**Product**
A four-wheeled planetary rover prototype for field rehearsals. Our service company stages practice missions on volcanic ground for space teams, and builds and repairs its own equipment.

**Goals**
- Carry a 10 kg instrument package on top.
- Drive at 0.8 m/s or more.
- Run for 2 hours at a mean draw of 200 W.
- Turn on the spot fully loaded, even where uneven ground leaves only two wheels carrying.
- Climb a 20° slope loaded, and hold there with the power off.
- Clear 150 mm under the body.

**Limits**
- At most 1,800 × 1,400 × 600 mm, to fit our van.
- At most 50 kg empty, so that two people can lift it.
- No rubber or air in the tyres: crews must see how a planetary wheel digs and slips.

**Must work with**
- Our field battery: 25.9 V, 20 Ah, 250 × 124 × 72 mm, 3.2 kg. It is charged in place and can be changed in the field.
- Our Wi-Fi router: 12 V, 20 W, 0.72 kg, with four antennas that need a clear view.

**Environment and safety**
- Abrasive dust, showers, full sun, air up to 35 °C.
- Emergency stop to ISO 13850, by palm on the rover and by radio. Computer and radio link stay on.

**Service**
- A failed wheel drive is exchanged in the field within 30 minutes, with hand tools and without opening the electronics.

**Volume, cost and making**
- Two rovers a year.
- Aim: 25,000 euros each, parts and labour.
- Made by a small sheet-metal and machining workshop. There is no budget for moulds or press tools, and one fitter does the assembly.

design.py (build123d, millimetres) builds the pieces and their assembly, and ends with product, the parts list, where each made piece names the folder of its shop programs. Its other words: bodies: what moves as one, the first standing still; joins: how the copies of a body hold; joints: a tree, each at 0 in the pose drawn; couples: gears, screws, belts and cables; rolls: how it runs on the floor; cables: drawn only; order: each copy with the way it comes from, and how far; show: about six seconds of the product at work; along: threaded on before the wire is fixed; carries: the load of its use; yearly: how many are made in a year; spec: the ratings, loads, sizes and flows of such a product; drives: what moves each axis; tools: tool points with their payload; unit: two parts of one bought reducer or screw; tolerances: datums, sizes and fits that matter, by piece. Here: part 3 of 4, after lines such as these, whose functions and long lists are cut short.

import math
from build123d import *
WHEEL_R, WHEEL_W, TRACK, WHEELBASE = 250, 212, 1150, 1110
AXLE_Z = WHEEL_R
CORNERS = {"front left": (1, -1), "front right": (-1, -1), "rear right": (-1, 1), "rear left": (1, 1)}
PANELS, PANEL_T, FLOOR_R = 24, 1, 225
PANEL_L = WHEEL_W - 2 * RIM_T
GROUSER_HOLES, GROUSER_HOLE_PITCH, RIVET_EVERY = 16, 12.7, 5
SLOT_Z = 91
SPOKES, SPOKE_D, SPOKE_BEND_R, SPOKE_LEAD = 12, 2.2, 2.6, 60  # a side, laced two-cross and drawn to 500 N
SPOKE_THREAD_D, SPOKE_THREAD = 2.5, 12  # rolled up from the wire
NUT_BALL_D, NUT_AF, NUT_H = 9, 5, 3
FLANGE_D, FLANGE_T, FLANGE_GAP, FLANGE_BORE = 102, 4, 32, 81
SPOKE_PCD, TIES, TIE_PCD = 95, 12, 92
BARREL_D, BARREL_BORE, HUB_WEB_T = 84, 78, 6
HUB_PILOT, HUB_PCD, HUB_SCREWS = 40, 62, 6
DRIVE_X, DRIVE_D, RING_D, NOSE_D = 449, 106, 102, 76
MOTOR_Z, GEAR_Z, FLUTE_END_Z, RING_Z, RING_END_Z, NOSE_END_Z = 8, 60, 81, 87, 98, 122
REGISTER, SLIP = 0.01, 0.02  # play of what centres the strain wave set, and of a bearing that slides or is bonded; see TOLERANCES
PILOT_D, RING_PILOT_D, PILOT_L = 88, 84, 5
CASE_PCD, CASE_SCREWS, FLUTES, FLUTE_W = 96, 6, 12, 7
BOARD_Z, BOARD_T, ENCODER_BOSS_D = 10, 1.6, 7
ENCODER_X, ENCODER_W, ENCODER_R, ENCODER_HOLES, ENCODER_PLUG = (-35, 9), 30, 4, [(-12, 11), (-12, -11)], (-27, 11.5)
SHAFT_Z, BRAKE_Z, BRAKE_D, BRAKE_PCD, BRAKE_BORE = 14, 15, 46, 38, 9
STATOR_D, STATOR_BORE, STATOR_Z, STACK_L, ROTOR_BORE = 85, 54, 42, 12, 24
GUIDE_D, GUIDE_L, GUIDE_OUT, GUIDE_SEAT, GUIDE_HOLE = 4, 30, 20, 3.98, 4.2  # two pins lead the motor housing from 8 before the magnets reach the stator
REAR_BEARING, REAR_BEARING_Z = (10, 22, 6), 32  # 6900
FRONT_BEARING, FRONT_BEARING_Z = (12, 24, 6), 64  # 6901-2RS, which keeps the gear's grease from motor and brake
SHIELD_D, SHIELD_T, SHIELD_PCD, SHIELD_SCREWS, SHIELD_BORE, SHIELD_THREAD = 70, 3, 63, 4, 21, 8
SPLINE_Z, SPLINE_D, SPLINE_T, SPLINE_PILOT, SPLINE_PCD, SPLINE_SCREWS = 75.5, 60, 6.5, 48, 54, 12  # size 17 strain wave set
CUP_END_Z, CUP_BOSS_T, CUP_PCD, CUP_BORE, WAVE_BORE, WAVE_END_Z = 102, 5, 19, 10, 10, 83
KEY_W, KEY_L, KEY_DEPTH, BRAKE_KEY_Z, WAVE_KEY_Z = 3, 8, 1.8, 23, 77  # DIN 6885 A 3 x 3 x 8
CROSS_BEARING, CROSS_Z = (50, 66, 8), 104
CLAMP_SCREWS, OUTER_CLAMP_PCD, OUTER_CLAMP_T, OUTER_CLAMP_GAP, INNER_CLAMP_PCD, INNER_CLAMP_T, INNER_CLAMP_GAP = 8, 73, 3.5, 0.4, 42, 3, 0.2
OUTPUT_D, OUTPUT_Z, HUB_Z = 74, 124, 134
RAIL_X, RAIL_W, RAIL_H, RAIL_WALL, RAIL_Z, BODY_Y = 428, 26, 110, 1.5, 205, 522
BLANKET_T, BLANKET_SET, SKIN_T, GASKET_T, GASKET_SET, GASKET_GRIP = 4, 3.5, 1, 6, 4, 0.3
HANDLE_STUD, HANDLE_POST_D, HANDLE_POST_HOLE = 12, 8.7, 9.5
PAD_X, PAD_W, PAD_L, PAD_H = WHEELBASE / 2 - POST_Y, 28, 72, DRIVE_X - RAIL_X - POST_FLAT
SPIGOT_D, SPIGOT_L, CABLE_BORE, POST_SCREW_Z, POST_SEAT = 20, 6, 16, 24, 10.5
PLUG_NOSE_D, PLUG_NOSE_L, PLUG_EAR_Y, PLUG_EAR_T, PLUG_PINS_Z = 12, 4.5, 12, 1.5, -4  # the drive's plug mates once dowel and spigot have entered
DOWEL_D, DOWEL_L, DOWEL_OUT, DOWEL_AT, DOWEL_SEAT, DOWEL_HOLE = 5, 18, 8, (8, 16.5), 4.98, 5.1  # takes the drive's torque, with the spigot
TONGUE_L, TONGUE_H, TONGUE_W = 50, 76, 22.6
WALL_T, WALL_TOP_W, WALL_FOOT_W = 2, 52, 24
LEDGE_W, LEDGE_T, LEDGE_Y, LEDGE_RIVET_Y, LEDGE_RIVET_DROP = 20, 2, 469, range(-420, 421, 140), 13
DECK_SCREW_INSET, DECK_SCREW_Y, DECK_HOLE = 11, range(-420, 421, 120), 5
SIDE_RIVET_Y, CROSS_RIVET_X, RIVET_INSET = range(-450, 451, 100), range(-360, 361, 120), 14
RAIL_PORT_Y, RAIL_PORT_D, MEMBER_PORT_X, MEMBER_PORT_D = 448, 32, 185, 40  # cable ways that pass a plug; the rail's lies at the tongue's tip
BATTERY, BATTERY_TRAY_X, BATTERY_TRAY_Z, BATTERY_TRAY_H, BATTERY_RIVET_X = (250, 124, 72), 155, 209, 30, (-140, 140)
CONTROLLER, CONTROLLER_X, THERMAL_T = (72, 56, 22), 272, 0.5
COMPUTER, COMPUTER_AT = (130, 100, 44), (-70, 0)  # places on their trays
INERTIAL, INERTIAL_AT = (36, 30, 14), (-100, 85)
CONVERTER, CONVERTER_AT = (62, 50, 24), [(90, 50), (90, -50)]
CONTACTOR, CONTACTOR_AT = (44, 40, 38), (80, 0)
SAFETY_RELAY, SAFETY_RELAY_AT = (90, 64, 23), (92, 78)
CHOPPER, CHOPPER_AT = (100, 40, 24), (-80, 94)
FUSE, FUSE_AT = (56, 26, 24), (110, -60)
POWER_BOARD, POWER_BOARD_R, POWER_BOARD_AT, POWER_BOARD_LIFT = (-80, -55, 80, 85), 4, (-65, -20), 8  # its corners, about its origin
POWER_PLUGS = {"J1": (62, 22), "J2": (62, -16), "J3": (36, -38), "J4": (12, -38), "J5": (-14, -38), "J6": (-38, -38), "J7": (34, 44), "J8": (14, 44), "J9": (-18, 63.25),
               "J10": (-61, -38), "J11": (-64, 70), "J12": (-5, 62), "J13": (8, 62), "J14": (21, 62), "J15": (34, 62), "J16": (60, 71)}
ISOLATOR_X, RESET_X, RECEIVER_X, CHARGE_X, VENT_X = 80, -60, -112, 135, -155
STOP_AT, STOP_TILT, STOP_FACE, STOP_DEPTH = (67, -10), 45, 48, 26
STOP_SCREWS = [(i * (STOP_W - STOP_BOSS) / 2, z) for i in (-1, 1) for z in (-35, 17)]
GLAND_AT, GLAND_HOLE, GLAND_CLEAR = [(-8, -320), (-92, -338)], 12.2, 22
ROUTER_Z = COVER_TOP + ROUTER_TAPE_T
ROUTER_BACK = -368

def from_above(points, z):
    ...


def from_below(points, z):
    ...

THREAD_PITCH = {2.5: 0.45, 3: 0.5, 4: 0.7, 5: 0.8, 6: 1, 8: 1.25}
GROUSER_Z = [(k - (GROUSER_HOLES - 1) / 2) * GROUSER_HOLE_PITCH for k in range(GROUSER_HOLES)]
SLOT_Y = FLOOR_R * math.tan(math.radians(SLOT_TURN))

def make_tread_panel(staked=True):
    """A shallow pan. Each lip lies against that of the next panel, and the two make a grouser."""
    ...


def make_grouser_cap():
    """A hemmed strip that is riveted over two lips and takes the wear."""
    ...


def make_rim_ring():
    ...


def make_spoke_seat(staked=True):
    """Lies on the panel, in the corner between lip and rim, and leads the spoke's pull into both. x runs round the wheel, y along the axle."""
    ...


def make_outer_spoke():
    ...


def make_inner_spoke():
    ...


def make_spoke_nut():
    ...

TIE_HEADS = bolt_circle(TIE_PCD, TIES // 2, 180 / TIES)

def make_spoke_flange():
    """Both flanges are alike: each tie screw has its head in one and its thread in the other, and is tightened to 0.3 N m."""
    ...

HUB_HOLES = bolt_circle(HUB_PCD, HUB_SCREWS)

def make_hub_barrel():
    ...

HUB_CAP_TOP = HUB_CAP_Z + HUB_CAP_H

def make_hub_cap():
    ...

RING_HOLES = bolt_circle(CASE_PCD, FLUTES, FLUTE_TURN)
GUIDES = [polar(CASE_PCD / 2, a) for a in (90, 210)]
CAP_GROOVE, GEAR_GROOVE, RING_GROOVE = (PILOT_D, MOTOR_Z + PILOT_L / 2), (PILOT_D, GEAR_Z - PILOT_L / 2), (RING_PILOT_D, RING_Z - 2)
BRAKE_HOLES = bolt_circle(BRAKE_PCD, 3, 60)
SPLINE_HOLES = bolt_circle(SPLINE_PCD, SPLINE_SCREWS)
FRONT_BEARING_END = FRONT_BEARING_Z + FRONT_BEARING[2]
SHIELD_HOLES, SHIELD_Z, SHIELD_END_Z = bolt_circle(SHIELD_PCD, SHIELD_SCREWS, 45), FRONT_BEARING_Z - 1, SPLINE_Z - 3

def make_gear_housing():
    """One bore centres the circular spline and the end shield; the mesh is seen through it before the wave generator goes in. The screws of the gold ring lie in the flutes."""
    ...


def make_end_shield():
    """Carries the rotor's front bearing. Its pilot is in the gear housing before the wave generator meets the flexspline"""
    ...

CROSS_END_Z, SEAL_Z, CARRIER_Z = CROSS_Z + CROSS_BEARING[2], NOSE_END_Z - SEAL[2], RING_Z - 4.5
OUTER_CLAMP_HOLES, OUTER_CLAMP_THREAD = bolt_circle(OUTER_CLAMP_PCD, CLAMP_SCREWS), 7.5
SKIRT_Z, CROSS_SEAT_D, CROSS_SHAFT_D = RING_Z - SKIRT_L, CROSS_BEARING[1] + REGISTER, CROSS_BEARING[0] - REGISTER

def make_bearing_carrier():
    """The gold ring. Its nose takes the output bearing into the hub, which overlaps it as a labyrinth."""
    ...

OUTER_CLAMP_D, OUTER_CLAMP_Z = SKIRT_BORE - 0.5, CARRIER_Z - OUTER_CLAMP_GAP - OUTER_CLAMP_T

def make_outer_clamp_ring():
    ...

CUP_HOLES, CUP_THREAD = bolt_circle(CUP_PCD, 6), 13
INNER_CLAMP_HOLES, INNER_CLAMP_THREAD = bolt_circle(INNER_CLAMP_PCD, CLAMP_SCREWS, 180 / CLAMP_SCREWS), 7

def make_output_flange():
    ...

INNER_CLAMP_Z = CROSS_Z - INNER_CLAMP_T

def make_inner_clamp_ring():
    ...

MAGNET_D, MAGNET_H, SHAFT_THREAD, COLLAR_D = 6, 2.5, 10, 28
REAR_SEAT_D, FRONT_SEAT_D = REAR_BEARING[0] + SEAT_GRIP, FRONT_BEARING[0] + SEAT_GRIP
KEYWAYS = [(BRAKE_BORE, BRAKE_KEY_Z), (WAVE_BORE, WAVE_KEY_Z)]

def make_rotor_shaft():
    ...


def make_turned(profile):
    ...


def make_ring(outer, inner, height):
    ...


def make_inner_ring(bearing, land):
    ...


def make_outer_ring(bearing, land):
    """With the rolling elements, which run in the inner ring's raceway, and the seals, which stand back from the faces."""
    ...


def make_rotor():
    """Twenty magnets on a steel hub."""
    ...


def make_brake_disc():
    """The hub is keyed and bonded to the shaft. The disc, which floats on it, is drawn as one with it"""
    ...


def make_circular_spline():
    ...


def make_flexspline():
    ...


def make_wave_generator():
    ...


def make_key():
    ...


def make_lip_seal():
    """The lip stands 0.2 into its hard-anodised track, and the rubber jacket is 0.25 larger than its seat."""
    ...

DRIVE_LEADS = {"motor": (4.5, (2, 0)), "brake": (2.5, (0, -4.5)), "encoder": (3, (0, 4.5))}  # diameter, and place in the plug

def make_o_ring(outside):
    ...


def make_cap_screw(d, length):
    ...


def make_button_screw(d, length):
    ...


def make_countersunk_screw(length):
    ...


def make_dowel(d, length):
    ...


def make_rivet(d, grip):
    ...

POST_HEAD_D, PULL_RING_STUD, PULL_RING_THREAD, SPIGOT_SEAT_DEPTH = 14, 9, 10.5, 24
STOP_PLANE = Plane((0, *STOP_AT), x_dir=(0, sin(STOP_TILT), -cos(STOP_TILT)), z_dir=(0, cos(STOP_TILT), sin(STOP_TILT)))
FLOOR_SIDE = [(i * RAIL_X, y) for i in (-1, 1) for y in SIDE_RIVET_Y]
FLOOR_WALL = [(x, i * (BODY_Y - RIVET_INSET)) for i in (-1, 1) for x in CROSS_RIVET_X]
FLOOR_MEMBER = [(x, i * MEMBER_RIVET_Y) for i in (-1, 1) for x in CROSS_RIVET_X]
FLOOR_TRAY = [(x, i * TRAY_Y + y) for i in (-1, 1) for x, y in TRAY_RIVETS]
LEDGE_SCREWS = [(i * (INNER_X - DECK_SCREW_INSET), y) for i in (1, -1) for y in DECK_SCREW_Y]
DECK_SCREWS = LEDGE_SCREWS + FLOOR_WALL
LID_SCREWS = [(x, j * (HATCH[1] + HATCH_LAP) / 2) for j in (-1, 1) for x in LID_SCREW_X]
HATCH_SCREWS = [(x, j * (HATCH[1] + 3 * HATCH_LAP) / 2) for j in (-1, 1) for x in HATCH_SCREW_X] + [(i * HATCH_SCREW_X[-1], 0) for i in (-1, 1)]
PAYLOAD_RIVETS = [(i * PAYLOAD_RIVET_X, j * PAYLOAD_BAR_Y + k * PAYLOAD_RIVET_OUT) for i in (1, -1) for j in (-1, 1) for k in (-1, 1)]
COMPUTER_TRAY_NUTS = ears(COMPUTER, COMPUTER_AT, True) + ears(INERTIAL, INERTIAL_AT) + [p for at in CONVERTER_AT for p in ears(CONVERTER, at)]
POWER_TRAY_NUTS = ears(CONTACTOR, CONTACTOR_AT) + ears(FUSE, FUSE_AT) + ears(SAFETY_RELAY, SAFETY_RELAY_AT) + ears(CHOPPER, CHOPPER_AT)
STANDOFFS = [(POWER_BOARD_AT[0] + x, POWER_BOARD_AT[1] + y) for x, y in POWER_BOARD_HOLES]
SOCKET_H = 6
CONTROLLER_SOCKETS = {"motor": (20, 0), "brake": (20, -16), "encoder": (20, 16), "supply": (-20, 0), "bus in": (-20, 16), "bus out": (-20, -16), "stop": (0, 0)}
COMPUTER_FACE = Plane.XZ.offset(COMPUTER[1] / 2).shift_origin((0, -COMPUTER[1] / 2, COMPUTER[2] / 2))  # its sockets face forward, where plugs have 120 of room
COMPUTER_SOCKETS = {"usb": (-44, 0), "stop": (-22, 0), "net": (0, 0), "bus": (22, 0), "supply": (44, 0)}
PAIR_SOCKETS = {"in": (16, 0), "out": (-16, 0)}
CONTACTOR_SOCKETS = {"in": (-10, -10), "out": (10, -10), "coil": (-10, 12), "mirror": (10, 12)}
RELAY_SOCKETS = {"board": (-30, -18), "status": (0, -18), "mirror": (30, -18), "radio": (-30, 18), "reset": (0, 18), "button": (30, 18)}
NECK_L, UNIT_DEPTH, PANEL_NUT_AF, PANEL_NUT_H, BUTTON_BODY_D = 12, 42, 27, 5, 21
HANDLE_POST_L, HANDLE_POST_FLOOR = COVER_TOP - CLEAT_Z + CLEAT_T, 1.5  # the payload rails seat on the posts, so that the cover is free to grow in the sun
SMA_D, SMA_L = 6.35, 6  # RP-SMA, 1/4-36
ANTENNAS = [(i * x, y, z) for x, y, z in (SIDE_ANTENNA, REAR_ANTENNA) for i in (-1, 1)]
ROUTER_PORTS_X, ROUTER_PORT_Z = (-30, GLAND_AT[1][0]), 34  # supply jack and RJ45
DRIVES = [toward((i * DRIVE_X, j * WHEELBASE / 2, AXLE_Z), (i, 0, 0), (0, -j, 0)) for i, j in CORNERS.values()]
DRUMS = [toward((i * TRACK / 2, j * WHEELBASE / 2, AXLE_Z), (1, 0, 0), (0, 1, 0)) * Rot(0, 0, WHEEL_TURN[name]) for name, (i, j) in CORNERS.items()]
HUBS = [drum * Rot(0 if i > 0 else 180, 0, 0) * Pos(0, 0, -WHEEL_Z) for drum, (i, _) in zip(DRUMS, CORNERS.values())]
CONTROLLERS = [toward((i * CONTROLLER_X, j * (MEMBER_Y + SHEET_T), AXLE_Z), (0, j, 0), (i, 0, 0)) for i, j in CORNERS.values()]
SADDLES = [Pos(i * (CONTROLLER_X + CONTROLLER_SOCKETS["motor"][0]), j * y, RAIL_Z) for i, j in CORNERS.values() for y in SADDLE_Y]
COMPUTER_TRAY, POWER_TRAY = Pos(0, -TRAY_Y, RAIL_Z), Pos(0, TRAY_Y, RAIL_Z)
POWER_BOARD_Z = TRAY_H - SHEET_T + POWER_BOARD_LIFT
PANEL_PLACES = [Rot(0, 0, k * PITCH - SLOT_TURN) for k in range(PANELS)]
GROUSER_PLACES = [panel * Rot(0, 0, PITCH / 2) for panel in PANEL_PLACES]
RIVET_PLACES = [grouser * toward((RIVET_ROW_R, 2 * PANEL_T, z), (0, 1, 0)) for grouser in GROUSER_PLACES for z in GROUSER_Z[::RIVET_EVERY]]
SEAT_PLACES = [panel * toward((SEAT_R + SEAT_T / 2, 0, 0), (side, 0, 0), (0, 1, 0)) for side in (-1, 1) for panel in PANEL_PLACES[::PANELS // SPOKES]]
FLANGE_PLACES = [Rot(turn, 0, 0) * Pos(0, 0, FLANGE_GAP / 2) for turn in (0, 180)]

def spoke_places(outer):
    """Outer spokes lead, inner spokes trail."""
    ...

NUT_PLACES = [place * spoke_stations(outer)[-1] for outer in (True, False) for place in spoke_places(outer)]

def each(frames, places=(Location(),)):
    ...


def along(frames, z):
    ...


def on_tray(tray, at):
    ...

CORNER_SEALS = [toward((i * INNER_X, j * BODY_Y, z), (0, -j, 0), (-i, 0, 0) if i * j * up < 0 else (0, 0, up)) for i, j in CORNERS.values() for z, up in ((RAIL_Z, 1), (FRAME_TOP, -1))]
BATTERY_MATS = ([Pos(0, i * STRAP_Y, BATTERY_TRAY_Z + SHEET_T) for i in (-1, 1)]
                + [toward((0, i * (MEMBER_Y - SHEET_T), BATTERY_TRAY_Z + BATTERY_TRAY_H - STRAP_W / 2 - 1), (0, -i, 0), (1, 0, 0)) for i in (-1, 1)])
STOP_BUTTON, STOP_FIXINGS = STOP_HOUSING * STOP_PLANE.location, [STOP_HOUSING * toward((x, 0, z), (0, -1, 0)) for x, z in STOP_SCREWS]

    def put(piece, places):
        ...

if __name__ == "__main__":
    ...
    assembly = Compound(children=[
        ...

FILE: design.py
        *put(make_outer_ring(REAR_BEARING, 13.8), along(DRIVES, REAR_BEARING_Z)),  # Rear bearing outer ring
        *put(make_inner_ring(REAR_BEARING, 13.8), along(DRIVES, REAR_BEARING_Z)),  # Rear bearing inner ring
        *put(make_outer_ring(FRONT_BEARING, 15.8), along(DRIVES, FRONT_BEARING_Z)),  # Front bearing outer ring
        *put(make_inner_ring(FRONT_BEARING, 15.8), along(DRIVES, FRONT_BEARING_Z)),  # Front bearing inner ring
        *put(make_rotor_shaft(), DRIVES),  # Rotor shaft
        *put(make_rotor(), DRIVES),  # Motor rotor
        *put(make_turned([(0, 0), (MAGNET_D, 0), (MAGNET_D, MAGNET_H), (0, MAGNET_H)]), along(DRIVES, SHAFT_Z)),  # Encoder magnet
        *put(make_key(), each(DRIVES, [Pos(d / 2 - KEY_DEPTH, 0, z) for d, z in KEYWAYS])),  # Shaft key
        *put(make_brake_disc(), DRIVES),  # Brake disc
        *put(make_wave_generator(), DRIVES),  # Wave generator
        *put(make_ring(12, 4.3, 1), along(DRIVES, WAVE_END_Z)),  # Shaft washer
        *put(make_cap_screw(4, 10), along(DRIVES, WAVE_END_Z + 1)),  # Shaft screw, thread lock
        *put(make_gear_housing(), DRIVES),  # Gear housing
        *put(make_dowel(GUIDE_D, GUIDE_L), each(DRIVES, from_above(GUIDES, GEAR_Z - GUIDE_OUT))),  # Guide dowel
        *put(make_end_shield(), DRIVES),  # End shield
        *put(make_button_screw(3, 10), each(DRIVES, from_below(SHIELD_HOLES, SHIELD_Z - SHIELD_T))),  # Shield screw, thread lock
        *put(make_circular_spline(), DRIVES),  # Circular spline
        *put(make_cap_screw(3, 12), each(DRIVES, from_above(SPLINE_HOLES, SPLINE_Z + SPLINE_T))),  # Spline screw, thread lock
        *put(make_bearing_carrier(), DRIVES),  # Bearing carrier
        *put(make_o_ring(RING_PILOT_D), along(DRIVES, RING_GROOVE[1])),  # Carrier O-ring
        *put(make_cap_screw(3, 12), each(DRIVES, from_below(RING_HOLES, FLUTE_END_Z))),  # Carrier screw, thread lock
        *put(make_lip_seal(), along(DRIVES, SEAL_Z)),  # Lip seal
        *put(make_outer_ring(CROSS_BEARING, 56), along(DRIVES, CROSS_Z)),  # Output bearing outer ring
        *put(make_inner_ring(CROSS_BEARING, 56), along(DRIVES, CROSS_Z)),  # Output bearing inner ring
        *put(make_outer_clamp_ring(), DRIVES),  # Outer clamp ring
        *put(make_button_screw(3, 10), each(DRIVES, from_below(OUTER_CLAMP_HOLES, OUTER_CLAMP_Z))),  # Outer clamp screw, thread lock
        *put(make_output_flange(), HUBS),  # Output flange
        *put(make_inner_clamp_ring(), HUBS),  # Inner clamp ring
        *put(make_countersunk_screw(8), each(HUBS, from_below(INNER_CLAMP_HOLES, INNER_CLAMP_Z))),  # Inner clamp screw, thread lock
        *put(make_flexspline(), HUBS),  # Flexspline
        *put(make_cap_screw(5, 16), each(HUBS, from_below(CUP_HOLES, CUP_END_Z - CUP_BOSS_T))),  # Flexspline screw, thread lock

        *put(make_hub_barrel(), HUBS),  # Hub barrel
        *put(make_cap_screw(5, 16), each(HUBS, from_above(HUB_HOLES, HUB_Z + HUB_WEB_T))),  # Hub screw, thread lock
        *put(make_hub_cap(), HUBS),  # Hub cap
        *put(make_button_screw(4, 25), along(HUBS, HUB_CAP_TOP + 1)),  # Hub cap screw, thread lock
        *put(make_spoke_flange(), each(DRUMS, FLANGE_PLACES)),  # Spoke flange
        *put(make_countersunk_screw(40), each(each(DRUMS, FLANGE_PLACES), from_above(TIE_HEADS, FLANGE_T))),  # Tie screw, thread lock
        *put(make_rim_ring(), each(DRUMS, [Pos(0, 0, z) * PANEL_PLACES[0] for z in (-WHEEL_W / 2, PANEL_L / 2)])),  # Rim ring
        *put(make_tread_panel(), each(DRUMS, PANEL_PLACES)),  # Tread panel
        *put(make_grouser_cap(), each(DRUMS, GROUSER_PLACES)),  # Grouser cap
        *put(make_rivet(3, 4 * PANEL_T), each(DRUMS, RIVET_PLACES)),  # Grouser rivet
        *put(make_spoke_seat(), each(DRUMS, SEAT_PLACES)),  # Spoke seat
        *put(make_outer_spoke(), each(DRUMS, spoke_places(True))),  # Outer spoke
        *put(make_inner_spoke(), each(DRUMS, spoke_places(False))),  # Inner spoke
        *put(make_spoke_nut(), each(DRUMS, NUT_PLACES)),  # Spoke nut, thread lock
    ])


# ================================================================ pieces
GOLD, FOIL, BLACK, GREY, DARK = (f"{dye} anodised aluminium" for dye in ("#f2ac2e", "#d39a14", "#232326", "#8c8f94", "#352e2c"))
BARE, PALE = "aluminium", "#ecd3a0 aluminium"
SHEET, BAR, HARD_BAR = "aluminium 5052-H32", "aluminium 6061-T6", "aluminium 7075-T6"
REDUCER = "strain wave reducer set CSF-17-100-2A-R, size 17, 100:1, with Oldham coupling"
BRAKE = "spring-applied brake 24 V 0.4 N m"
ROLLER_BEARING = "crossed roller bearing RA5008, 50 x 66 x 8"
BLIND_RIVET = "closed-end blind rivet ISO 15973 4 x 8, aluminium"


def made(name, material, finish, **more):
    return name, {"folder": name.lower().replace(" ", "_"), "material": material, "finish": finish, **more}


def bought(name, what, finish=None, material=None, grams=None, **more):
    given = {"finish": finish, "material": material, "grams": grams}
    return name, {"bought": what, **{k: v for k, v in given.items() if v}, **more}


def locked(name, what, finish=None):
    return bought(f"{name} screw, thread lock", what, finish)


def thread(d, points, z0, z1, pitch=None, male=False):
    return [{"male": male, "d": d, "pitch": pitch or THREAD_PITCH[d], "from": [*p, z0], "to": [*p, z1]} for p in points]


CENTRE = [(0, 0)]
PIECES = dict([
    made("Floor", SHEET, BARE), made("Side rail", "aluminium 6063-T6", FOIL), made("Front wall", SHEET, FOIL), made("Rear wall", SHEET, FOIL),
    made("Cross member", SHEET, BARE), made("Deck ledge", "aluminium 6063-T6", BARE), made("Deck gasket", "foam", "black rubber"),
    made("Handle cleat", BAR, BARE), made("Deck", SHEET, BARE), made("Deck blanket", "foam", PALE),
    made("Hatch frame", SHEET, BARE), made("Hatch gasket", "foam", "black rubber"), made("Hatch lid", SHEET, BARE), made("Stop housing", "PA12", "yellow plastic"),
    made("Clear cover", "PC", "clear"), made("Left bracket", BAR, GREY), made("Right bracket", BAR, GREY),
    made("Battery tray", SHEET, BARE), made("Battery mat", "foam", "black rubber"), made("Battery strap", SHEET, BARE),
    made("Computer tray", SHEET, BARE), made("Power tray", SHEET, BARE), made("Distribution board", "FR4", "green plastic"),
    made("Rear cap", BAR, BLACK), made("Motor housing", BAR, BLACK), made("Gear housing", BAR, BLACK), made("End shield", BAR, BARE), made("Bearing carrier", BAR, GOLD),
    made("Encoder board", "FR4", "green plastic"), made("Rotor shaft", "stainless steel 303", "stainless steel"),
    made("Outer clamp ring", HARD_BAR, BARE), made("Inner clamp ring", HARD_BAR, BARE), made("Output flange", HARD_BAR, GREY),
    made("Hub barrel", BAR, GOLD), made("Hub cap", "PA12", "#2c2c2f plastic"), made("Spoke flange", HARD_BAR, DARK),
    made("Rim ring", BAR, DARK), made("Tread panel", SHEET, GOLD, set=True), made("Grouser cap", SHEET, GOLD), made("Spoke seat", BAR, BARE, set=True),
    made("Outer spoke", "stainless steel 304", "stainless steel", flexible=True), made("Inner spoke", "stainless steel 304", "stainless steel", flexible=True),
    made("Backing plate", BAR, BARE), made("Payload rail", SHEET, BARE), made("Payload bar", SHEET, BARE),

    *(bought(f"{name} rivet", BLIND_RIVET, BARE, SHEET, set=True) for name in ("Floor", "Wall", "Rail", "Ledge", "Tray", "Payload")),
    bought("Grouser rivet", "RIVET 3x4", BARE, SHEET),
    bought("Spoke nut, thread lock", "ball-seat spoke nipple M2.5", "stainless steel", "stainless steel 303", threads=thread(SPOKE_THREAD_D, CENTRE, 0.2 - NUT_BALL_D / 2, NUT_H)),
    bought("Rail grommet", "open grommet 32 x 27", "black rubber", "rubber EPDM"), bought("Member grommet", "open grommet 40 x 35", "black rubber", "rubber EPDM"),
    bought("Drive plug", "keyed flange plug 16 mm, 3 x 20 A and 12 signal pins", "nickel", "brass C360", 14),
    bought("Drive socket", "keyed angled blind-mate socket 20 mm, 3 x 20 A and 12 signal contacts", "black plastic", "PBT-GF30 V0", 10),
    bought("Wall grommet", "open grommet 22 x 17", "black rubber", "rubber EPDM"), bought("Wire saddle", "wire saddle on a self-adhesive base", "white plastic", "PA6"),
    *(bought(f"{name} nut", "CLINCH M4") for name in ("Member", "Strap", "Tray")),
    bought("Board standoff", f"STANDOFF M3x{POWER_BOARD_LIFT}"), bought("Deck standoff", f"STANDOFF M4x{WALL_T + GASKET_SET}"),
    bought("Handle post", "blind self-clinching standoff M6 x 15", "stainless steel", "stainless steel 303", threads=thread(6, CENTRE, HANDLE_POST_L, HANDLE_POST_FLOOR)),
    bought("Deck screw, thread lock", "low-head Torx screw M4 x 6", "stainless steel", "stainless steel 304", threads=thread(4, CENTRE, 0, -6, male=True)),
    bought("Lid screw, nylon patch", "extra-low-head Torx screw M4 x 6 with nylon locking patch", "stainless steel", "stainless steel 304", threads=thread(4, CENTRE, 0, -6, male=True)),
    bought("Corner seal", "polyurethane sealant, as cured", "grey plastic", "TPU"),
    bought("Breather vent", "membrane vent M12 x 1.5, IP68", "black plastic", "PA6", threads=thread(12, CENTRE, 0, -10, 1.5, True)),
    locked("Bracket", "ISO4762 M6x20"), locked("Strap", "ISO4762 M4x6"), locked("Unit", "ISO4762 M4x8"), locked("Controller", "ISO4762 M4x8"),
    locked("Post", "ISO4762 M8x35"), locked("Case", "ISO4762 M4x65", "blackened steel"), locked("Brake", "ISO4762 M3x16"), locked("Shaft", "ISO4762 M4x10"),
    locked("Spline", "ISO4762 M3x12"), locked("Carrier", "ISO4762 M3x12"), locked("Outer clamp", "ISO7380 M3x10"), locked("Inner clamp", "ISO10642 M3x8"),
    locked("Flexspline", "ISO4762 M5x16"), locked("Hub", "ISO4762 M5x16"), locked("Tie", "ISO10642 M3x40"),
    locked("Board", "ISO7380 M3x6"), locked("Encoder", "ISO7380 M3x6"), locked("Hub cap", "ISO7380 M4x25"), bought("Pad dowel", f"ISO2338 {DOWEL_D}x{DOWEL_L}"),
    locked("Shield", "ISO7380 M3x10"), locked("Plug", "ISO7380 M3x6"), locked("Collar", "ISO4026 M4x8"), bought("Guide dowel", f"ISO2338 {GUIDE_D}x{GUIDE_L}"),
    locked("Stop housing", "ISO4762 M4x8"), bought("Stop housing insert", "INSERT M4x6"),
    bought("Post plug", "tube end plug 22 mm", "black rubber", "TPE"),
    bought("Pull ring, thread lock", "ring pull with M6 stud", "stainless steel", "stainless steel 304", threads=thread(6, CENTRE, 0, -PULL_RING_STUD, male=True)),
    bought("T-handle", "T-handle thumb screw M6 x 12", "black plastic", "PA6-GF30", 18, threads=thread(6, CENTRE, 0, -HANDLE_STUD, male=True)),
    bought("Deck gland", "GLAND M12", "black plastic"),
    bought("Gland nut", "gland lock nut M12 x 1.5", "black plastic", "PA6", threads=thread(12, CENTRE, 0, 5, 1.5)),
    bought("Router tape", "acrylic foam tape 25 x 1", "dark grey plastic", "foam"),
    bought("Router", "Wi-Fi router 12 V 20 W, four RP-SMA sockets", "#45484d plastic", "ASA", 720,
           threads=[t for x, y, z in ANTENNAS for t in thread(SMA_D, [(x, y)], z, z + SMA_L, 0.706, True)]),
    bought("Antenna", "dual-band blade antenna, RP-SMA", "black plastic", "ASA", 20, threads=thread(SMA_D, CENTRE, 0, SMA_L + 1, 0.706)),
    bought("Battery", "lithium-ion battery 25.9 V 20 Ah with protection board and thermistor", "blue plastic", "PC-ABS V0", 3200),
    bought("Computer", "fanless computer 12 V 15 W with CAN, Ethernet and a digital input", "dark grey paint", BAR, 480),
    bought("Inertial unit", "inertial measurement unit, USB, 5 V 0.3 W", "red paint", BAR, 25),
    bought("DC converter", "DC converter 18-36 V to 12 V 60 W", BARE, BAR, 110),
    bought("Contactor", "DC contactor 80 A with mirror contact, coil 24 V 2 W", "black plastic", "PA6-GF30 V0", 130),
    bought("Safety relay", "two-channel safety relay 18-36 V 2 W, monitored reset, three 6 A contacts and a signal contact", "yellow plastic", "PA6-GF30 V0", 140),
    bought("Brake chopper", "brake chopper 30.5 V with 4.7 ohm resistor and thermal cut-out", BARE, BAR, 160),
    bought("Reset button", "push button 22 mm, 24 V 2 A, IP65", "blue plastic", "PA6", 25, threads=thread(22, CENTRE, 0, -NECK_L, 1.5, True)),
    bought("Main fuse", "MIDI fuse 40 A 58 V in its holder", "black plastic", "PA6-GF30 V0", 45),
    bought("Servo controller", "brushless servo controller 24 V (to 50) 20 A with CAN, safe torque off, and separate logic and brake supplies", "dark grey paint", BAR, 120),
    bought("Thermal pad", "thermal pad 0.5 mm, die-cut", "blue plastic", "silicone"),
    bought("Isolator switch", "battery isolator switch 100 A 48 V, IP65", "red plastic", "PA6-GF30 V0", 90, threads=thread(22, CENTRE, -WALL_T, NECK_L, 1.5, True)),
    bought("Stop receiver", "radio stop receiver 24 V 1 W with relay and outside antenna", "black plastic", "ASA", 85, threads=thread(22, CENTRE, -WALL_T, NECK_L, 1.5, True)),
    bought("Emergency stop button", "emergency stop button 22 mm, latching, two opening contacts, 24 V 2 A, IP65", "red plastic", "PA6", 35, threads=thread(22, CENTRE, 0, -NECK_L, 1.5, True)),
    bought("Charge socket", "charge socket 22 mm, 30 V 10 A, with cap", "black plastic", "PA6", 25, threads=thread(22, CENTRE, 0, -NECK_L, 1.5, True)),
    bought("Panel nut", "panel nut M22 x 1.5", "black plastic", "PA6-GF30", threads=thread(22, CENTRE, 0, PANEL_NUT_H, 1.5)),
    bought("Housing O-ring", "ORING 85x1.5"), bought("Carrier O-ring", "ORING 81x1.5"), bought("Pad O-ring", "ORING 22x1.5"),
    bought("Lip seal", "shaft seal DIN 3760 AS 55 x 68 x 8, NBR", "black rubber", "rubber NBR", 18),
    bought("Motor stator", "frameless brushless motor 85 mm, stator, 24 V 180 W 0.45 N m 3800 rpm, with thermistor", "copper", "electrical steel M270-35A", 295),
    bought("Motor rotor", "frameless brushless motor 85 mm, rotor, 20 poles", "steel", "mild steel S235", 125),
    bought("Brake body", BRAKE, "blackened steel", "mild steel S235", 120), bought("Brake disc", BRAKE, "steel", "mild steel S235", 15),
    bought("Wave spring", "wave spring washer 22 x 18.5, free height 2.4", "steel", "spring steel", flexible=True),
    *(bought(f"{end} bearing {ring} ring", f"BEARING {size}") for end, size in (("Rear", 6900), ("Front", 6901)) for ring in ("outer", "inner")),
    bought("Output bearing outer ring", ROLLER_BEARING, "steel", "bearing steel 100Cr6", 50), bought("Output bearing inner ring", ROLLER_BEARING, "steel", "bearing steel 100Cr6", 30),
    bought("Encoder magnet", "MAGNET 6x2.5"),  # magnetised across its diameter
    bought("Shaft key", "parallel key DIN 6885 A 3 x 3 x 8", "steel", "steel C45"),
    bought("Shaft washer", "washer ISO 7093 M4", "steel", "stainless steel 304"),
    *(bought(name, REDUCER, "steel", "alloy steel 42CrMo4", grams) for name, grams in (("Wave generator", 55), ("Circular spline", 65), ("Flexspline", 30))),
])


# ================================================================ bodies, joins, order
def names(piece, first, count):
    piece += ", thread lock" if f"{piece}, thread lock" in PIECES else ""
    return [f"{piece}-{first + k + 1}" for k in range(count)]


def of(c, piece, count=1):
    """The copies of a piece at corner c."""
    return names(piece, c * count, count)


def one(c, piece):
    return of(c, piece)[0]


def step(copies, way=None, travel=None):
    copies = [copies] if isinstance(copies, str) else copies
    return {"put": copies, **({"from": [round(v, 6) for v in way], "travel": travel} if way is not None else {})}


def group(name, *steps):
    return {"group": name, "steps": list(steps)}


def z_of(place):
    return Plane(place).z_dir


def step_along(copies, *moves):
    """moves: from its place outward."""
    return {"put": [copies] if isinstance(copies, str) else copies, "path": [[round(v, 3) for v in move] for move in moves]}


def bracket(c):
    return f"{('Left', 'Right')[c % 2]} bracket-{c // 2 + 1}"


X, Y, Z = Vector(1, 0, 0), Vector(0, 1, 0), Vector(0, 0, 1)
RIVETS = len(GROUSER_Z[::RIVET_EVERY])
WHEEL_PIECES = {"Rim ring": 2, "Tread panel": PANELS, "Grouser cap": PANELS, "Grouser rivet": PANELS * RIVETS, "Outer spoke": SPOKES, "Inner spoke": SPOKES, "Spoke nut": 2 * SPOKES,
                "Spoke seat": 2 * SPOKES, "Spoke flange": 2, "Tie screw": TIES, "Hub barrel": 1, "Hub screw": HUB_SCREWS, "Hub cap": 1, "Hub cap screw": 1, "Output flange": 1,
                "Inner clamp ring": 1, "Inner clamp screw": CLAMP_SCREWS, "Flexspline": 1, "Flexspline screw": len(CUP_HOLES), "Output bearing inner ring": 1}
ROTOR_PIECES = {"Rotor shaft": 1, "Motor rotor": 1, "Encoder magnet": 1, "Shaft key": 2, "Brake disc": 1, "Wave generator": 1, "Shaft washer": 1, "Shaft screw": 1,
                "Rear bearing inner ring": 1, "Front bearing inner ring": 1}


def corner_joins(c):
    pairs = [("Motor stator", "Motor housing", "glue"), ("Motor rotor", "Rotor shaft", "glue"), ("Encoder magnet", "Rotor shaft", "glue"), ("Brake disc", "Rotor shaft", "glue"),
             ("Rear bearing inner ring", "Rotor shaft", "press"), ("Front bearing inner ring", "Rotor shaft", "press"), ("Front bearing outer ring", "End shield", "glue"),
             ("Lip seal", "Bearing carrier", "press"), ("Pad dowel", "Rear cap", "press")]
    return [*([one(c, a), one(c, b), how] for a, b, how in pairs), [one(c, "Post plug"), bracket(c), "press"], [one(c, "Drive socket"), bracket(c), "glue"],
            *([dowel, one(c, "Gear housing"), "press"] for dowel in of(c, "Guide dowel", len(GUIDES))),
            *([panel, rim, "stake"] for panel in of(c, "Tread panel", PANELS) for rim in of(c, "Rim ring", 2)),
            *([seat, of(c, "Rim ring", 2)[k // SPOKES], "stake"] for k, seat in enumerate(of(c, "Spoke seat", 2 * SPOKES)))]


def corner_seams(c, rail, wall):
    pairs = [(wall, rail), (bracket(c), rail), (one(c, "Handle cleat"), wall), (one(c, "Backing plate"), wall), *((bead, wall) for bead in of(c, "Corner seal", 2))]
    return [[a, b, "glue"] for a, b in pairs]


def wheel_steps(c, name):
    drum, ties, rivets = DRUMS[c], of(c, "Tie screw", TIES), of(c, "Grouser rivet", PANELS * RIVETS)
    rims, flanges, seats = of(c, "Rim ring", 2), of(c, "Spoke flange", 2), of(c, "Spoke seat", 2 * SPOKES)
    spokes = of(c, "Outer spoke", SPOKES) + of(c, "Inner spoke", SPOKES)

    def out_of_tread(place):
        """Away from the rim, then out between two grousers."""
        at = place.position - drum.position
        return X * math.copysign(8, -at.X), Vector(0, at.Y, at.Z).normalized() * 30

    return [
        group(f"{name} hub", step(one(c, "Hub barrel")), step(flanges[0], X, 10), step(flanges[1], -X, 10), step(ties[:TIES // 2], X, 45), step(ties[TIES // 2:], -X, 45)),
        group(f"{name} wheel", step(rims[0]), *(step(panel, X, WHEEL_W + 10) for panel in of(c, "Tread panel", PANELS)),
              *(step(cap, Plane(drum * place).x_dir, 15) for cap, place in zip(of(c, "Grouser cap", PANELS), GROUSER_PLACES)),
              # In the wheel's jig a 3.2 drill is run through cap and lips before each rivet; that step is not listed
              *(step(rivets[k:k + RIVETS], z_of(drum * RIVET_PLACES[k]), 10) for k in range(0, len(rivets), RIVETS)),
              step(rims[1], X, 10),
              *(step_along(seat, *out_of_tread(drum * place * Pos(SLOT_Y, SLOT_Z))) for seat, place in zip(seats, SEAT_PLACES)),
              step(f"@{name} hub", X, WHEEL_W),
              # A spoke is threaded through its flange hole tip first and swung to its slot; only the last move is listed
              *(step(spoke, -z_of(drum * place), 20) for spoke, place in zip(spokes, NUT_PLACES)),
              *(step(nut, z_of(drum * place), 35) for nut, place in zip(of(c, "Spoke nut", 2 * SPOKES), NUT_PLACES)))]


def drive_steps(c, name):
    out, side, keys, o_rings = z_of(DRIVES[c]), Plane(DRIVES[c]).x_dir, of(c, "Shaft key", 2), of(c, "Housing O-ring", 2)

    def front(piece, travel, count=1):
        return step(of(c, piece, count), out, travel)

    def back(piece, travel, count=1):
        return step(of(c, piece, count), -out, travel)

    def bearing(end, way, travel):
        return step([one(c, f"{end} bearing {ring} ring") for ring in ("outer", "inner")], way, travel)

    return [
        group(f"{name} output", step(one(c, "Bearing carrier")), back("Carrier O-ring", 8), front("Lip seal", 12), bearing("Output", -out, 35), back("Outer clamp ring", 30),
              back("Outer clamp screw", 15, CLAMP_SCREWS), front("Output flange", 30), back("Inner clamp ring", 30), back("Inner clamp screw", 35, CLAMP_SCREWS),
              back("Flexspline", 30), back("Flexspline screw", 40, len(CUP_HOLES))),
        group(f"{name} rotor", step(one(c, "Rotor shaft")), back("Motor rotor", 40), bearing("Rear", -out, 30), bearing("Front", out, 25), back("Encoder magnet", 6), step(keys[0], side, 5),
              front("End shield", 30), step(keys[1], side, 5), front("Wave generator", 20), front("Shaft washer", 8), front("Shaft screw", 16)),
        group(f"{name} motor", step(one(c, "Motor housing")), front("Motor stator", 25), front("Wave spring", 35)),
        group(f"{name} cap", step(one(c, "Rear cap")), step(o_rings[0], out, 8), back("Pad dowel", 14), back("Pad O-ring", 8), front("Drive plug", 40),
              front("Plug screw", 15, 2), front("Encoder board", 10), front("Encoder screw", 12, 2)),
        # The two splines are meshed first; the wave generator goes in last, on the rotor, which is turned slowly as it enters
        group(f"{name} drive", step(one(c, "Gear housing")), back("Guide dowel", 20, len(GUIDES)), step(o_rings[1], -out, 30), front("Circular spline", 18),
              front("Spline screw", 20, SPLINE_SCREWS), step(f"@{name} output", out, 20), back("Carrier screw", 40, FLUTES), step(f"@{name} rotor", -out, 55),
              back("Shield screw", 60, SHIELD_SCREWS), step(f"@{name} motor", -out, 50), step([one(c, "Brake body"), one(c, "Brake disc")], -out, 25),
              back("Brake screw", 30, len(BRAKE_HOLES)), step(f"@{name} cap", -out, 10), back("Case screw", 75, CASE_SCREWS))]


def mounting_steps(c, name, i, j):
    """On the bench the socket's leads go through the bracket, and then their crimped ends into the plug shells. These go ahead of the tongue, out of the rail's port."""
    return [step(f"@{name} bracket", j * Y, TONGUE_L + 10), step_along(f"@{name} cleat", Z * -13, X * -30 * i, Y * -60 * j, Z * 100),
            step_along(one(c, "Backing plate"), X * -45 * i, Y * -60 * j, Z * 100), step_along(of(c, "Bracket screw", 4), X * -45 * i, Y * -60 * j, Z * 100),
            step(f"@{name} drive", i * X, 20), step(of(c, "Post screw", 2), -i * X, 50),
            step(one(c, "Thermal pad"), j * Y, 30), step(one(c, "Servo controller"), j * Y, 30), step(of(c, "Controller screw", 2), j * Y, 35)]


def closing_steps(c, name, i):
    return [step(f"@{name} wheel", i * X, 200), step(of(c, "Hub screw", HUB_SCREWS), i * X, 25), step(one(c, "Hub cap"), i * X, 15), step(one(c, "Hub cap screw"), i * X, 25)]


WALL_NAMES = ("Front wall-1", "Rear wall-1")
LEDGE_STANDOFFS = [of(k, "Deck standoff", len(DECK_SCREW_Y)) for k in (0, 1)]
WALL_STANDOFFS = [names("Deck standoff", len(LEDGE_SCREWS) + k * len(CROSS_RIVET_X), len(CROSS_RIVET_X)) for k in (0, 1)]
HATCH_STANDOFFS = [names("Deck standoff", len(DECK_SCREWS) + k * len(HATCH_SCREWS + LID_SCREWS), len(HATCH_SCREWS + LID_SCREWS)) for k in (0, 1)]
FRAME_RIVETS = len(FLOOR_SIDE + FLOOR_MEMBER)
TRAY_NUTS = names("Tray nut", 0, len(COMPUTER_TRAY_NUTS)), names("Tray nut", len(COMPUTER_TRAY_NUTS), len(POWER_TRAY_NUTS))
BOARD_STANDOFFS = names("Board standoff", 0, len(STANDOFFS))
WAYS = list(enumerate((1, -1)))

ORDER = [
    *(s for c, name in enumerate(CORNERS) for s in wheel_steps(c, name) + drive_steps(c, name)),
    *(group(f"rail {k + 1}", step(one(k, "Side rail")), step(of(k, "Rail grommet", 2), -i * X, 8)) for k, i in WAYS),
    *(group(f"member {k + 1}", step(one(k, "Cross member")), step(of(k, "Member nut", 4), -i * Y, 6), step(of(k, "Member grommet", 2), -i * Y, 8)) for k, i in WAYS),
    group("stop", step("Stop housing-1"), step(names("Stop housing insert", 0, len(STOP_SCREWS)), -Y, 10), step("Panel nut-5", -Y, 90), step("Emergency stop button-1", z_of(STOP_BUTTON), 35)),
    group("wall 1", step(WALL_NAMES[0]), step(WALL_STANDOFFS[0], -Z, 10)),
    group("wall 2", step(WALL_NAMES[1]), step(WALL_STANDOFFS[1], -Z, 10), step("Wall grommet-1", Y, 8), step("@stop", Y, 20), step(names("Stop housing screw", 0, len(STOP_SCREWS)), -Y, 20)),
    *(group(f"ledge {k + 1}", step(one(k, "Deck ledge")), step(LEDGE_STANDOFFS[k], -Z, 28)) for k, _ in WAYS),
    *(group(f"{name} cleat", step(one(c, "Handle cleat")), step(one(c, "Handle post"), -Z, 40)) for c, name in enumerate(CORNERS)),
    *(group(f"{name} bracket", step(bracket(c)), step(one(c, "Drive socket"), i * X, 35), step(one(c, "Post plug"), Z, 15), step(one(c, "Collar screw"), -i * X, 12),
            step(one(c, "Pull ring"), -Z, 12)) for c, (name, (i, _)) in enumerate(CORNERS.items())),
    group("battery tray", step("Battery tray-1"), step(names("Strap nut", 0, 4), -Z, 6), step(names("Battery mat", 0, 4), Z, 35)),
    group("computer tray", step("Computer tray-1"), step(TRAY_NUTS[0], -Z, 16)),
    group("power tray", step("Power tray-1"), step(TRAY_NUTS[1], -Z, 16), step(BOARD_STANDOFFS, -Z, 24)),
    *(group(f"hatch {k + 1}", step(one(k, "Hatch frame")), step(HATCH_STANDOFFS[k], -Z, 10), step(one(k, "Hatch gasket"), Z, 15)) for k, _ in WAYS),
    group("deck", step("Deck-1"), step(names("Deck gland", 0, 2), Z, 15), step(names("Gland nut", 0, 2), -Z, 12), *(step(f"@hatch {k + 1}", -Z, 15) for k, _ in WAYS),
          step(names("Deck screw", len(DECK_SCREWS), 2 * len(HATCH_SCREWS)), Z, 15)),
    group("cover", step("Clear cover-1"), step(names("Router tape", 0, 2), Z, 10), step("Router-1", Z, 30), step(names("Antenna", 0, 4), Z, 12)),
    group("payload", step("Payload bar-1"), step(names("Payload rail", 0, 2), -Z, 30), step("Payload bar-2", Z, 30), step(names("Payload rivet", 0, len(PAYLOAD_RIVETS)), Z, 12)),
    step("Floor-1"),
    *(step(f"@{part} {k + 1}", Z, 120) for part in ("rail", "member", "wall") for k, _ in WAYS),
    step(names("Floor rivet", 0, FRAME_RIVETS) + names("Wall rivet", 0, len(FLOOR_WALL)), -Z, 12),
    *(s for k, i in WAYS for s in (step(f"@ledge {k + 1}", Z, 50), step(of(k, "Rail rivet", 4) + of(k, "Ledge rivet", len(LEDGE_RIVET_Y)), -i * X, 12))),
    {"put": names("Corner seal", 0, len(CORNER_SEALS)), "in_place": "poured"},
    *(s for c, (name, (i, j)) in enumerate(CORNERS.items()) for s in mounting_steps(c, name, i, j)),
    step("@battery tray", Z, 110), *(step(of(k, "Tray rivet", 2), -i * Y, 12) for k, i in WAYS),
    step("@computer tray", Z, 120), step("@power tray", Z, 120), step(names("Floor rivet", FRAME_RIVETS, len(FLOOR_TRAY)), -Z, 12),
    step(["Isolator switch-1", "Stop receiver-1"], -Y, 140), step(names("Panel nut", 0, 2), Y, 45),
    step(["Reset button-1", "Charge socket-1", "Breather vent-1"], Y, 50), step([*names("Panel nut", 2, 2), "Gland nut-3"], -Y, 50),
    step(["Computer-1", "Inertial unit-1", "DC converter-1", "DC converter-2", "Contactor-1", "Main fuse-1", "Safety relay-1", "Brake chopper-1", "Distribution board-1"], Z, 110),
    step(names("Unit screw", 0, len(TRAY_NUTS[0] + TRAY_NUTS[1])) + names("Board screw", 0, len(STANDOFFS)), Z, 110),
    step(names("Wire saddle", 0, len(SADDLES)), Z, 110),
    step("Deck gasket-1", Z, 30), step("@deck", Z, 40), step(names("Deck screw", 0, len(DECK_SCREWS)), Z, 30),
    step("Battery-1", Z, 110), step(names("Battery strap", 0, 2), Z, 110), step(names("Strap screw", 0, 4), Z, 110),
    step(names("Hatch lid", 0, 2), Z, 20), step(names("Lid screw, nylon patch", 0, 2 * len(LID_SCREWS)), Z, 20),
    step("Deck blanket-1", Z, 40), step("@cover", Z, 140), step("@payload", Z, 60), step(names("T-handle", 0, 4), Z, 20),
    *(s for c, (name, (i, _)) in enumerate(CORNERS.items()) for s in closing_steps(c, name, i)),
]

JOINS = [
    *(join for c in range(len(CORNERS)) for join in corner_joins(c)),
    *([standoff, wall, "press"] for k, wall in enumerate(WALL_NAMES) for standoff in WALL_STANDOFFS[k]),
    *([standoff, one(k, "Deck ledge"), "press"] for k, _ in WAYS for standoff in LEDGE_STANDOFFS[k]),
    *([standoff, one(k, "Hatch frame"), "press"] for k, _ in WAYS for standoff in HATCH_STANDOFFS[k]),
    *([one(k, "Hatch gasket"), one(k, "Hatch frame"), "glue"] for k, _ in WAYS),
    *([insert, "Stop housing-1", "press"] for insert in names("Stop housing insert", 0, len(STOP_SCREWS))),
    *([a, b, "glue"] for k, _ in WAYS for a, b in ((one(k, "Side rail"), "Floor-1"), (WALL_NAMES[k], "Floor-1"), (one(k, "Deck ledge"), one(k, "Side rail")))),
    *(join for c, (i, j) in enumerate(CORNERS.values()) for join in corner_seams(c, one(i < 0, "Side rail"), WALL_NAMES[j > 0])),
    ["Stop housing-1", "Rear wall-1", "glue"],
    *([one(c, "Handle post"), one(c, "Handle cleat"), "press"] for c in range(len(CORNERS))),
    *([nut, one(k, "Cross member"), "press"] for k, _ in WAYS for nut in of(k, "Member nut", 4)),
    *([nut, "Battery tray-1", "press"] for nut in names("Strap nut", 0, 4)),
    *([nut, "Computer tray-1", "press"] for nut in TRAY_NUTS[0]), *([nut, "Power tray-1", "press"] for nut in TRAY_NUTS[1] + BOARD_STANDOFFS),
    *([saddle, "Floor-1", "glue"] for saddle in names("Wire saddle", 0, len(SADDLES))),
    *([mat, "Battery tray-1", "glue"] for mat in names("Battery mat", 0, len(BATTERY_MATS))),
    *(["Deck gasket-1", under, "glue"] for under in (*WALL_NAMES, "Deck ledge-1", "Deck ledge-2")),
    *([tape, face, "glue"] for tape in names("Router tape", 0, 2) for face in ("Clear cover-1", "Router-1")),
]


# ================================================================ harness
def lead(d, colour, *corners):
    """A cable along straight runs, bent round each corner at a little over three diameters."""
    p = [Vector(*c) for c in corners]
    ways = [(b - a).normalized() for a, b in zip(p, p[1:])]
    through = [(p[0], ways[0])]
    for corner, a, b in zip(p[1:], ways, ways[1:]):
        half = math.radians(a.get_angle(b)) / 2
        r = 3.3 * d
        through += [(corner - a * r * math.tan(half), a)]
        through += [(corner + (b - a).normalized() * r * (1 / math.cos(half) - 1), (a + b).normalized())] if half > 0.3 else []
        through += [(corner + b * r * math.tan(half), b)]
    through.append((p[-1], ways[-1]))
    return {"d": d, "finish": f"{colour} rubber", "through": [["frame", [round(v, 2) for v in at], [round(v, 3) for v in way]] for at, way in through]}


def socket(place, size, at):
    return tuple((place * Pos(*at, size[2] + SOCKET_H)).position)


def rising(at, z):
    return [at, (at[0], at[1], z)]


def falling(at, z):
    return rising(at, z)[::-1]


def plug(ref, pole=0):
    x, y = POWER_PLUGS[ref]
    return tuple((POWER_TRAY * Pos(*POWER_BOARD_AT, POWER_BOARD_Z + BOARD_T) * Pos(x, y + 3.6 * pole)).position)


def controller(c, name):
    return socket(CONTROLLERS[c] * Pos(0, 0, THERMAL_T), CONTROLLER, CONTROLLER_SOCKETS[name])


def into_controller(c, name, run=30):
    x, y, z = controller(c, name)
    return [(x, y + math.copysign(run, y), z), (x, y, z)]


def into_wall(x, run=35):
    return [(x, BODY_Y - UNIT_DEPTH - run, AXLE_Z), (x, BODY_Y - UNIT_DEPTH, AXLE_Z)]


def port(dx, dz, *ys, side=1):
    """A lane through the cross members' grommets, on the power side or (-1) the data side."""
    return [(side * MEMBER_PORT_X + dx, y, AXLE_Z + dz) for y in ys]


def from_battery(dz, y):
    return [(BATTERY[0] / 2 + SOCKET_H, 0, AXLE_Z + dz), *port(-9, dz, 0, y)]


def drive_leads(c):
    """Inside the drive to its plug; and from the socket in the post through the tongue and the rail's grommet to the controller."""
    middle, exit_x = RAIL_X - DRIVE_X - 2, WHEELBASE / 2 - RAIL_PORT_Y
    board = BOARD_Z + BOARD_T + 1.7
    starts = {"motor": ("orange", [(34, 0, STATOR_Z - 3), (34, 0, 25)], 7), "brake": ("black", [], BRAKE_Z),
              "encoder": ("grey", [(*ENCODER_PLUG, board), (ENCODER_PLUG[0], 29, board), (0, 29, board)], board)}
    for name, (colour, start, z) in starts.items():
        d, (x, lane) = DRIVE_LEADS[name]
        inside = DRIVE_X - abs(controller(c, name)[0])
        drive = [*start, (PAD_X + x, lane, z), (PAD_X + x, lane, PLUG_PINS_Z)]
        body = [(PAD_X + math.sqrt(SPIGOT_D**2 / 4 - lane**2), lane, middle), (exit_x, lane, middle), (exit_x, lane, -inside)] + [(exit_x + 60, lane, -inside)] * bool(lane)
        drive, body = ([tuple((DRIVES[c] * Pos(*p)).position) for p in points] for points in (drive, body))
        yield lead(d, colour, *drive)
        yield lead(d, colour, *body, *into_controller(c, name, 60)[not lane:])


def into_computer(name, run):
    x, y, z = (on_tray(COMPUTER_TRAY, COMPUTER_AT) * COMPUTER_FACE.location * Pos(*COMPUTER_SOCKETS[name], SOCKET_H)).position
    return [(x, y - run, z), (x, y, z)]


def relay(name):
    return socket(on_tray(POWER_TRAY, SAFETY_RELAY_AT), SAFETY_RELAY, RELAY_SOCKETS[name])


def from_stop_button():
    """From the side of its contact block up to the wall's grommet."""
    start, way = (STOP_BUTTON * Pos(-BUTTON_BODY_D / 2, 0, 5 - STOP_DEPTH)).position, -STOP_PLANE.x_dir
    return [tuple(start), tuple(start + way * (AXLE_Z - start.Z) / way.Z)]


def converter(k, name):
    return socket(on_tray(COMPUTER_TRAY, CONVERTER_AT[k]), CONVERTER, PAIR_SOCKETS[name])


def contactor(name):
    return socket(on_tray(POWER_TRAY, CONTACTOR_AT), CONTACTOR, CONTACTOR_SOCKETS[name])


def fuse(name):
    return socket(on_tray(POWER_TRAY, FUSE_AT), FUSE, PAIR_SOCKETS[name])


def from_router(k, z, *bow):
    port_z = ROUTER_Z + ROUTER_PORT_Z
    return [(ROUTER_PORTS_X[k], ROUTER_BACK + SOCKET_H, port_z), *bow, (*GLAND_AT[k], port_z), (*GLAND_AT[k], z)]

# Battery rail  25.9 V, 40 A fuse: battery + > main fuse > isolator > board J1; battery - > J1.
# Charging      29.4 V, 4 A: charge socket > J16 > 7.5 A fuse > diode > battery rail, so it lies behind main fuse and isolator, and the socket's contacts are dead.
# Motor rail    25.9 V, 32 A running and 60 A for seconds: J2 > contactor > J2 > 15 A fuses > J3 to J6 > servo controllers, and J10 > brake chopper.
#               What a full or parted battery doesn't take, the chopper burns from 30.5 V on: 200 W at most.
# Logic rails   12 V, 5 A each: J7 and J8 > converters > computer (15 W) and router (20 W).
# Control rail  25.9 V, 3 A fuse: J9 > safety relay and stop receiver; J12 to J15 > the controllers' logic, which stays alive in a stop.
# Stop loop     Stop button and receiver lie in series in both channels of the safety relay. Its three contacts (back to J9) feed precharge and contactor coil (J11),
#               the controllers' safe-torque-off inputs, and the brakes' supply (J12 to J15). Either stop opens all three, so the brakes close whatever the motor rail does,
#               and the signal contact tells the computer, which drops its command.
# Restart       Only by the reset button, in series with the contactor's mirror contact. The board holds the coil off until 50 ohms have filled the rail to within 3 V.
# Each servo controller (20 A) reaches, through the drive's plug, its motor (three phases, 15 A at peak, and the thermistor), brake (24 V, 0.25 A) and encoder (5 V, SPI).
# One CAN bus runs from the computer through all four controllers; the inertial unit hangs on USB, the router on Ethernet.
CABLES = [
    *(cable for c in range(len(CORNERS)) for cable in drive_leads(c)),
    lead(5, "red", *from_battery(8, 120), (160, 170, 276), *falling(fuse("in"), 276)),
    lead(5, "red", *rising(fuse("out"), 272), (150, 290, 272), (150, 410, 262), *into_wall(ISOLATOR_X + 10)),
    lead(5, "red", *into_wall(ISOLATOR_X - 10)[::-1], (28, 415, 240), (28, 330, 250), *falling(plug("J1", 1), 270)),
    lead(5, "black", *from_battery(0, 150), (120, 195, 240), (40, 200, 250), (40, 262, 262), *falling(plug("J1", -1), 268)),
    lead(5, "black", *rising(plug("J16"), 262), (0, 425, 232), (100, 425, 225), *into_wall(CHARGE_X)),
    lead(5, "red", *rising(plug("J2", 1), 283), *falling(contactor("in"), 283)),
    lead(5, "red", *rising(plug("J2", -1), 285), (70, 255, 285), *falling(contactor("out"), 285)),
    lead(3, "black", *rising(plug("J11"), 284), (-100, 310, 284), *falling(contactor("coil"), 284)),
    lead(5, "red", *rising(plug("J10"), 266), (-155, 270, 266), (-155, 384, 270), *falling(socket(on_tray(POWER_TRAY, CHOPPER_AT), CHOPPER, (0, 0)), 270)),
    lead(5, "red", *rising(plug("J3"), 268), (20, 185, 268), (200, 185, 268), *into_controller(3, "supply", 45)),
    lead(5, "red", *rising(plug("J4"), 275), (0, 160, 275), (120, 140, 286), (194, 140, 286), *port(9, 5, 95, -140), *into_controller(0, "supply", 42.5)),
    lead(5, "red", *rising(plug("J5"), 270), (-40, 150, 232), (194, 150, 232), *port(9, -5, 95, -160), (-150, -160, 235), *into_controller(1, "supply", 62.5)),
    lead(5, "red", *rising(plug("J6"), 268), *into_controller(2, "supply", 60)),
    lead(4, "red", *rising(plug("J7"), 278), (10, 322, 278), (185, 322, 284), *port(0, 5, 200, -130), (170, -190, 272), *falling(converter(0, "in"), 272)),
    lead(4, "red", *rising(plug("J8"), 258), (-20, 324, 250), (40, 324, 232), (185, 324, 232), *port(0, -5, 200, -125), (185, -190, 262), (170, -300, 272), *falling(converter(1, "in"), 272)),
    lead(3, "black", *rising(converter(0, "out"), 270), (25, -270, 270), (25, -410, 250), *into_computer("supply", 64)),
    # Stop loop
    lead(4, "yellow", *rising(plug("J9"), 274), (-50, 350, 274), *falling(relay("board"), 274)),
    lead(4, "yellow", *from_stop_button(), (0, 470, AXLE_Z), (50, 435, 278), *falling(relay("button"), 278)),
    lead(3, "yellow", *rising(relay("reset"), 272), (40, 420, 272), *into_wall(RESET_X)),
    lead(4, "yellow", *rising(relay("radio"), 268), (-70, 420, 268), *into_wall(RECEIVER_X)),
    lead(3, "yellow", *rising(relay("mirror"), 276), *falling(contactor("mirror"), 276)),
    lead(3, "yellow", *rising(relay("status"), 284), (60, 364, 284), (-176, 364, 284), *port(9, 5, 110, -110, side=-1), (-176, -430, 241), *into_computer("stop", 84)),
    lead(4, "yellow", *rising(plug("J12"), 262), (-110, 300, 255), (-200, 280, 250), *into_controller(2, "stop", 90)),
    lead(4, "yellow", *rising(plug("J13"), 258), (-80, 358, 252), (-194, 358, 240), *port(-9, -5, 200, -115, side=-1), (-205, -190, 225), *into_controller(1, "stop", 95)),
    lead(4, "yellow", *rising(plug("J14"), 268), (30, 332, 266), (168, 332, 256), (168, 200, 235), *port(-9, -8, 110, -115), (190, -190, 222), *into_controller(0, "stop", 95)),
    lead(4, "yellow", *rising(plug("J15"), 258), (40, 332, 258), (220, 342, 250), *into_controller(3, "stop", 90)),
    # The router's two leads each lie in a loop, so that the deck lifts far enough to unplug them
    lead(3, "black", *from_router(0, 272, (-36, -326, 344)), (GLAND_AT[0][0], -460, 272), (74, -460, 272), *falling(converter(1, "out"), 272)),
    lead(3.5, "black", *from_router(1, 274), (GLAND_AT[1][0], -470, 274), *into_computer("net", 124)),
    lead(3, "grey", *rising(socket(on_tray(COMPUTER_TRAY, INERTIAL_AT), INERTIAL, (0, 0)), 280), (-160, -205, 280), (-160, -410, 241), *into_computer("usb", 64)),
    lead(3.5, "violet", *into_computer("bus", 84)[::-1], (215, -430, 241), (220, -190, 275), *into_controller(0, "bus in", 60)),
    lead(3.5, "violet", *into_controller(0, "bus out", 48)[::-1], *into_controller(1, "bus out", 36)),
    lead(3.5, "violet", *into_controller(1, "bus in")[::-1], (-MEMBER_PORT_X, -128, AXLE_Z), (-MEMBER_PORT_X, 128, AXLE_Z), *into_controller(2, "bus in")),
    lead(3.5, "violet", *into_controller(2, "bus out", 45)[::-1], (-150, 122, 222), (210, 122, 222), *into_controller(3, "bus out")),
]


def fits(face, register, *others):
    """face: diameter and z of a point where the piece seats. Then its register as diameter, z and class, and the other seats with their run-out to it."""
    features = [{"at": [d / 2, 0, z], "size": size, "ra": 0.8, **({"position": run_out[0]} if run_out else {})} for d, z, size, *run_out in (register, *others)]
    return {"general": "ISO 2768-fH", "datums": [[face[0] / 2, 0, face[1]], features[0]["at"]], "features": features}


# A size that is drawn with its play lies in the middle of its class. The seats of one piece that centre the reducer are cut in one chucking.
RUN_OUT, MOTOR_RUN_OUT = 0.02, 0.03  # the Oldham coupling takes what the rear bearing is off
TOLERANCES = {
    "Rotor shaft": {"general": "ISO 2768-fH", "features": [{"at": [d / 2, 0, z + 3], "size": "js5", "ra": 0.4} for d, z in ((REAR_SEAT_D, REAR_BEARING_Z), (FRONT_SEAT_D, FRONT_BEARING_Z))]},
    "Gear housing": fits((CASE_PCD, RING_Z), (RING_PILOT_D, CARRIER_Z, "H6"), (SPLINE_PILOT, FRONT_BEARING_END, "H6", RUN_OUT), (PILOT_D - SLIP, GEAR_Z - 0.7, "js6", MOTOR_RUN_OUT)),
    "Bearing carrier": fits((CASE_PCD, RING_Z), (RING_PILOT_D - REGISTER, CARRIER_Z, "js6"), (CROSS_SEAT_D, CROSS_Z + 4, "JS6", RUN_OUT)),
    "Output flange": fits((CROSS_BEARING[0] + 2, CROSS_END_Z), (CROSS_SHAFT_D, CROSS_Z + 4, "js6"), (CUP_BORE - REGISTER, CUP_END_Z - 1, "js6", RUN_OUT)),
    "End shield": fits((SHIELD_PCD, SHIELD_Z), (SPLINE_PILOT - REGISTER, FRONT_BEARING_END, "js6"), (FRONT_BEARING[1] + SLIP, FRONT_BEARING_Z + 3, "JS6", RUN_OUT)),
    "Motor housing": fits((DRIVE_D - 3, GEAR_Z), (PILOT_D, GEAR_Z - 3, "H6"), (REAR_BEARING[1] + SLIP, REAR_BEARING_Z + 3, "JS6", MOTOR_RUN_OUT),
                          (STATOR_D, STATOR_Z + 6, "H7", MOTOR_RUN_OUT)),
}
WHEELS = [f"{name} wheel" for name in CORNERS]
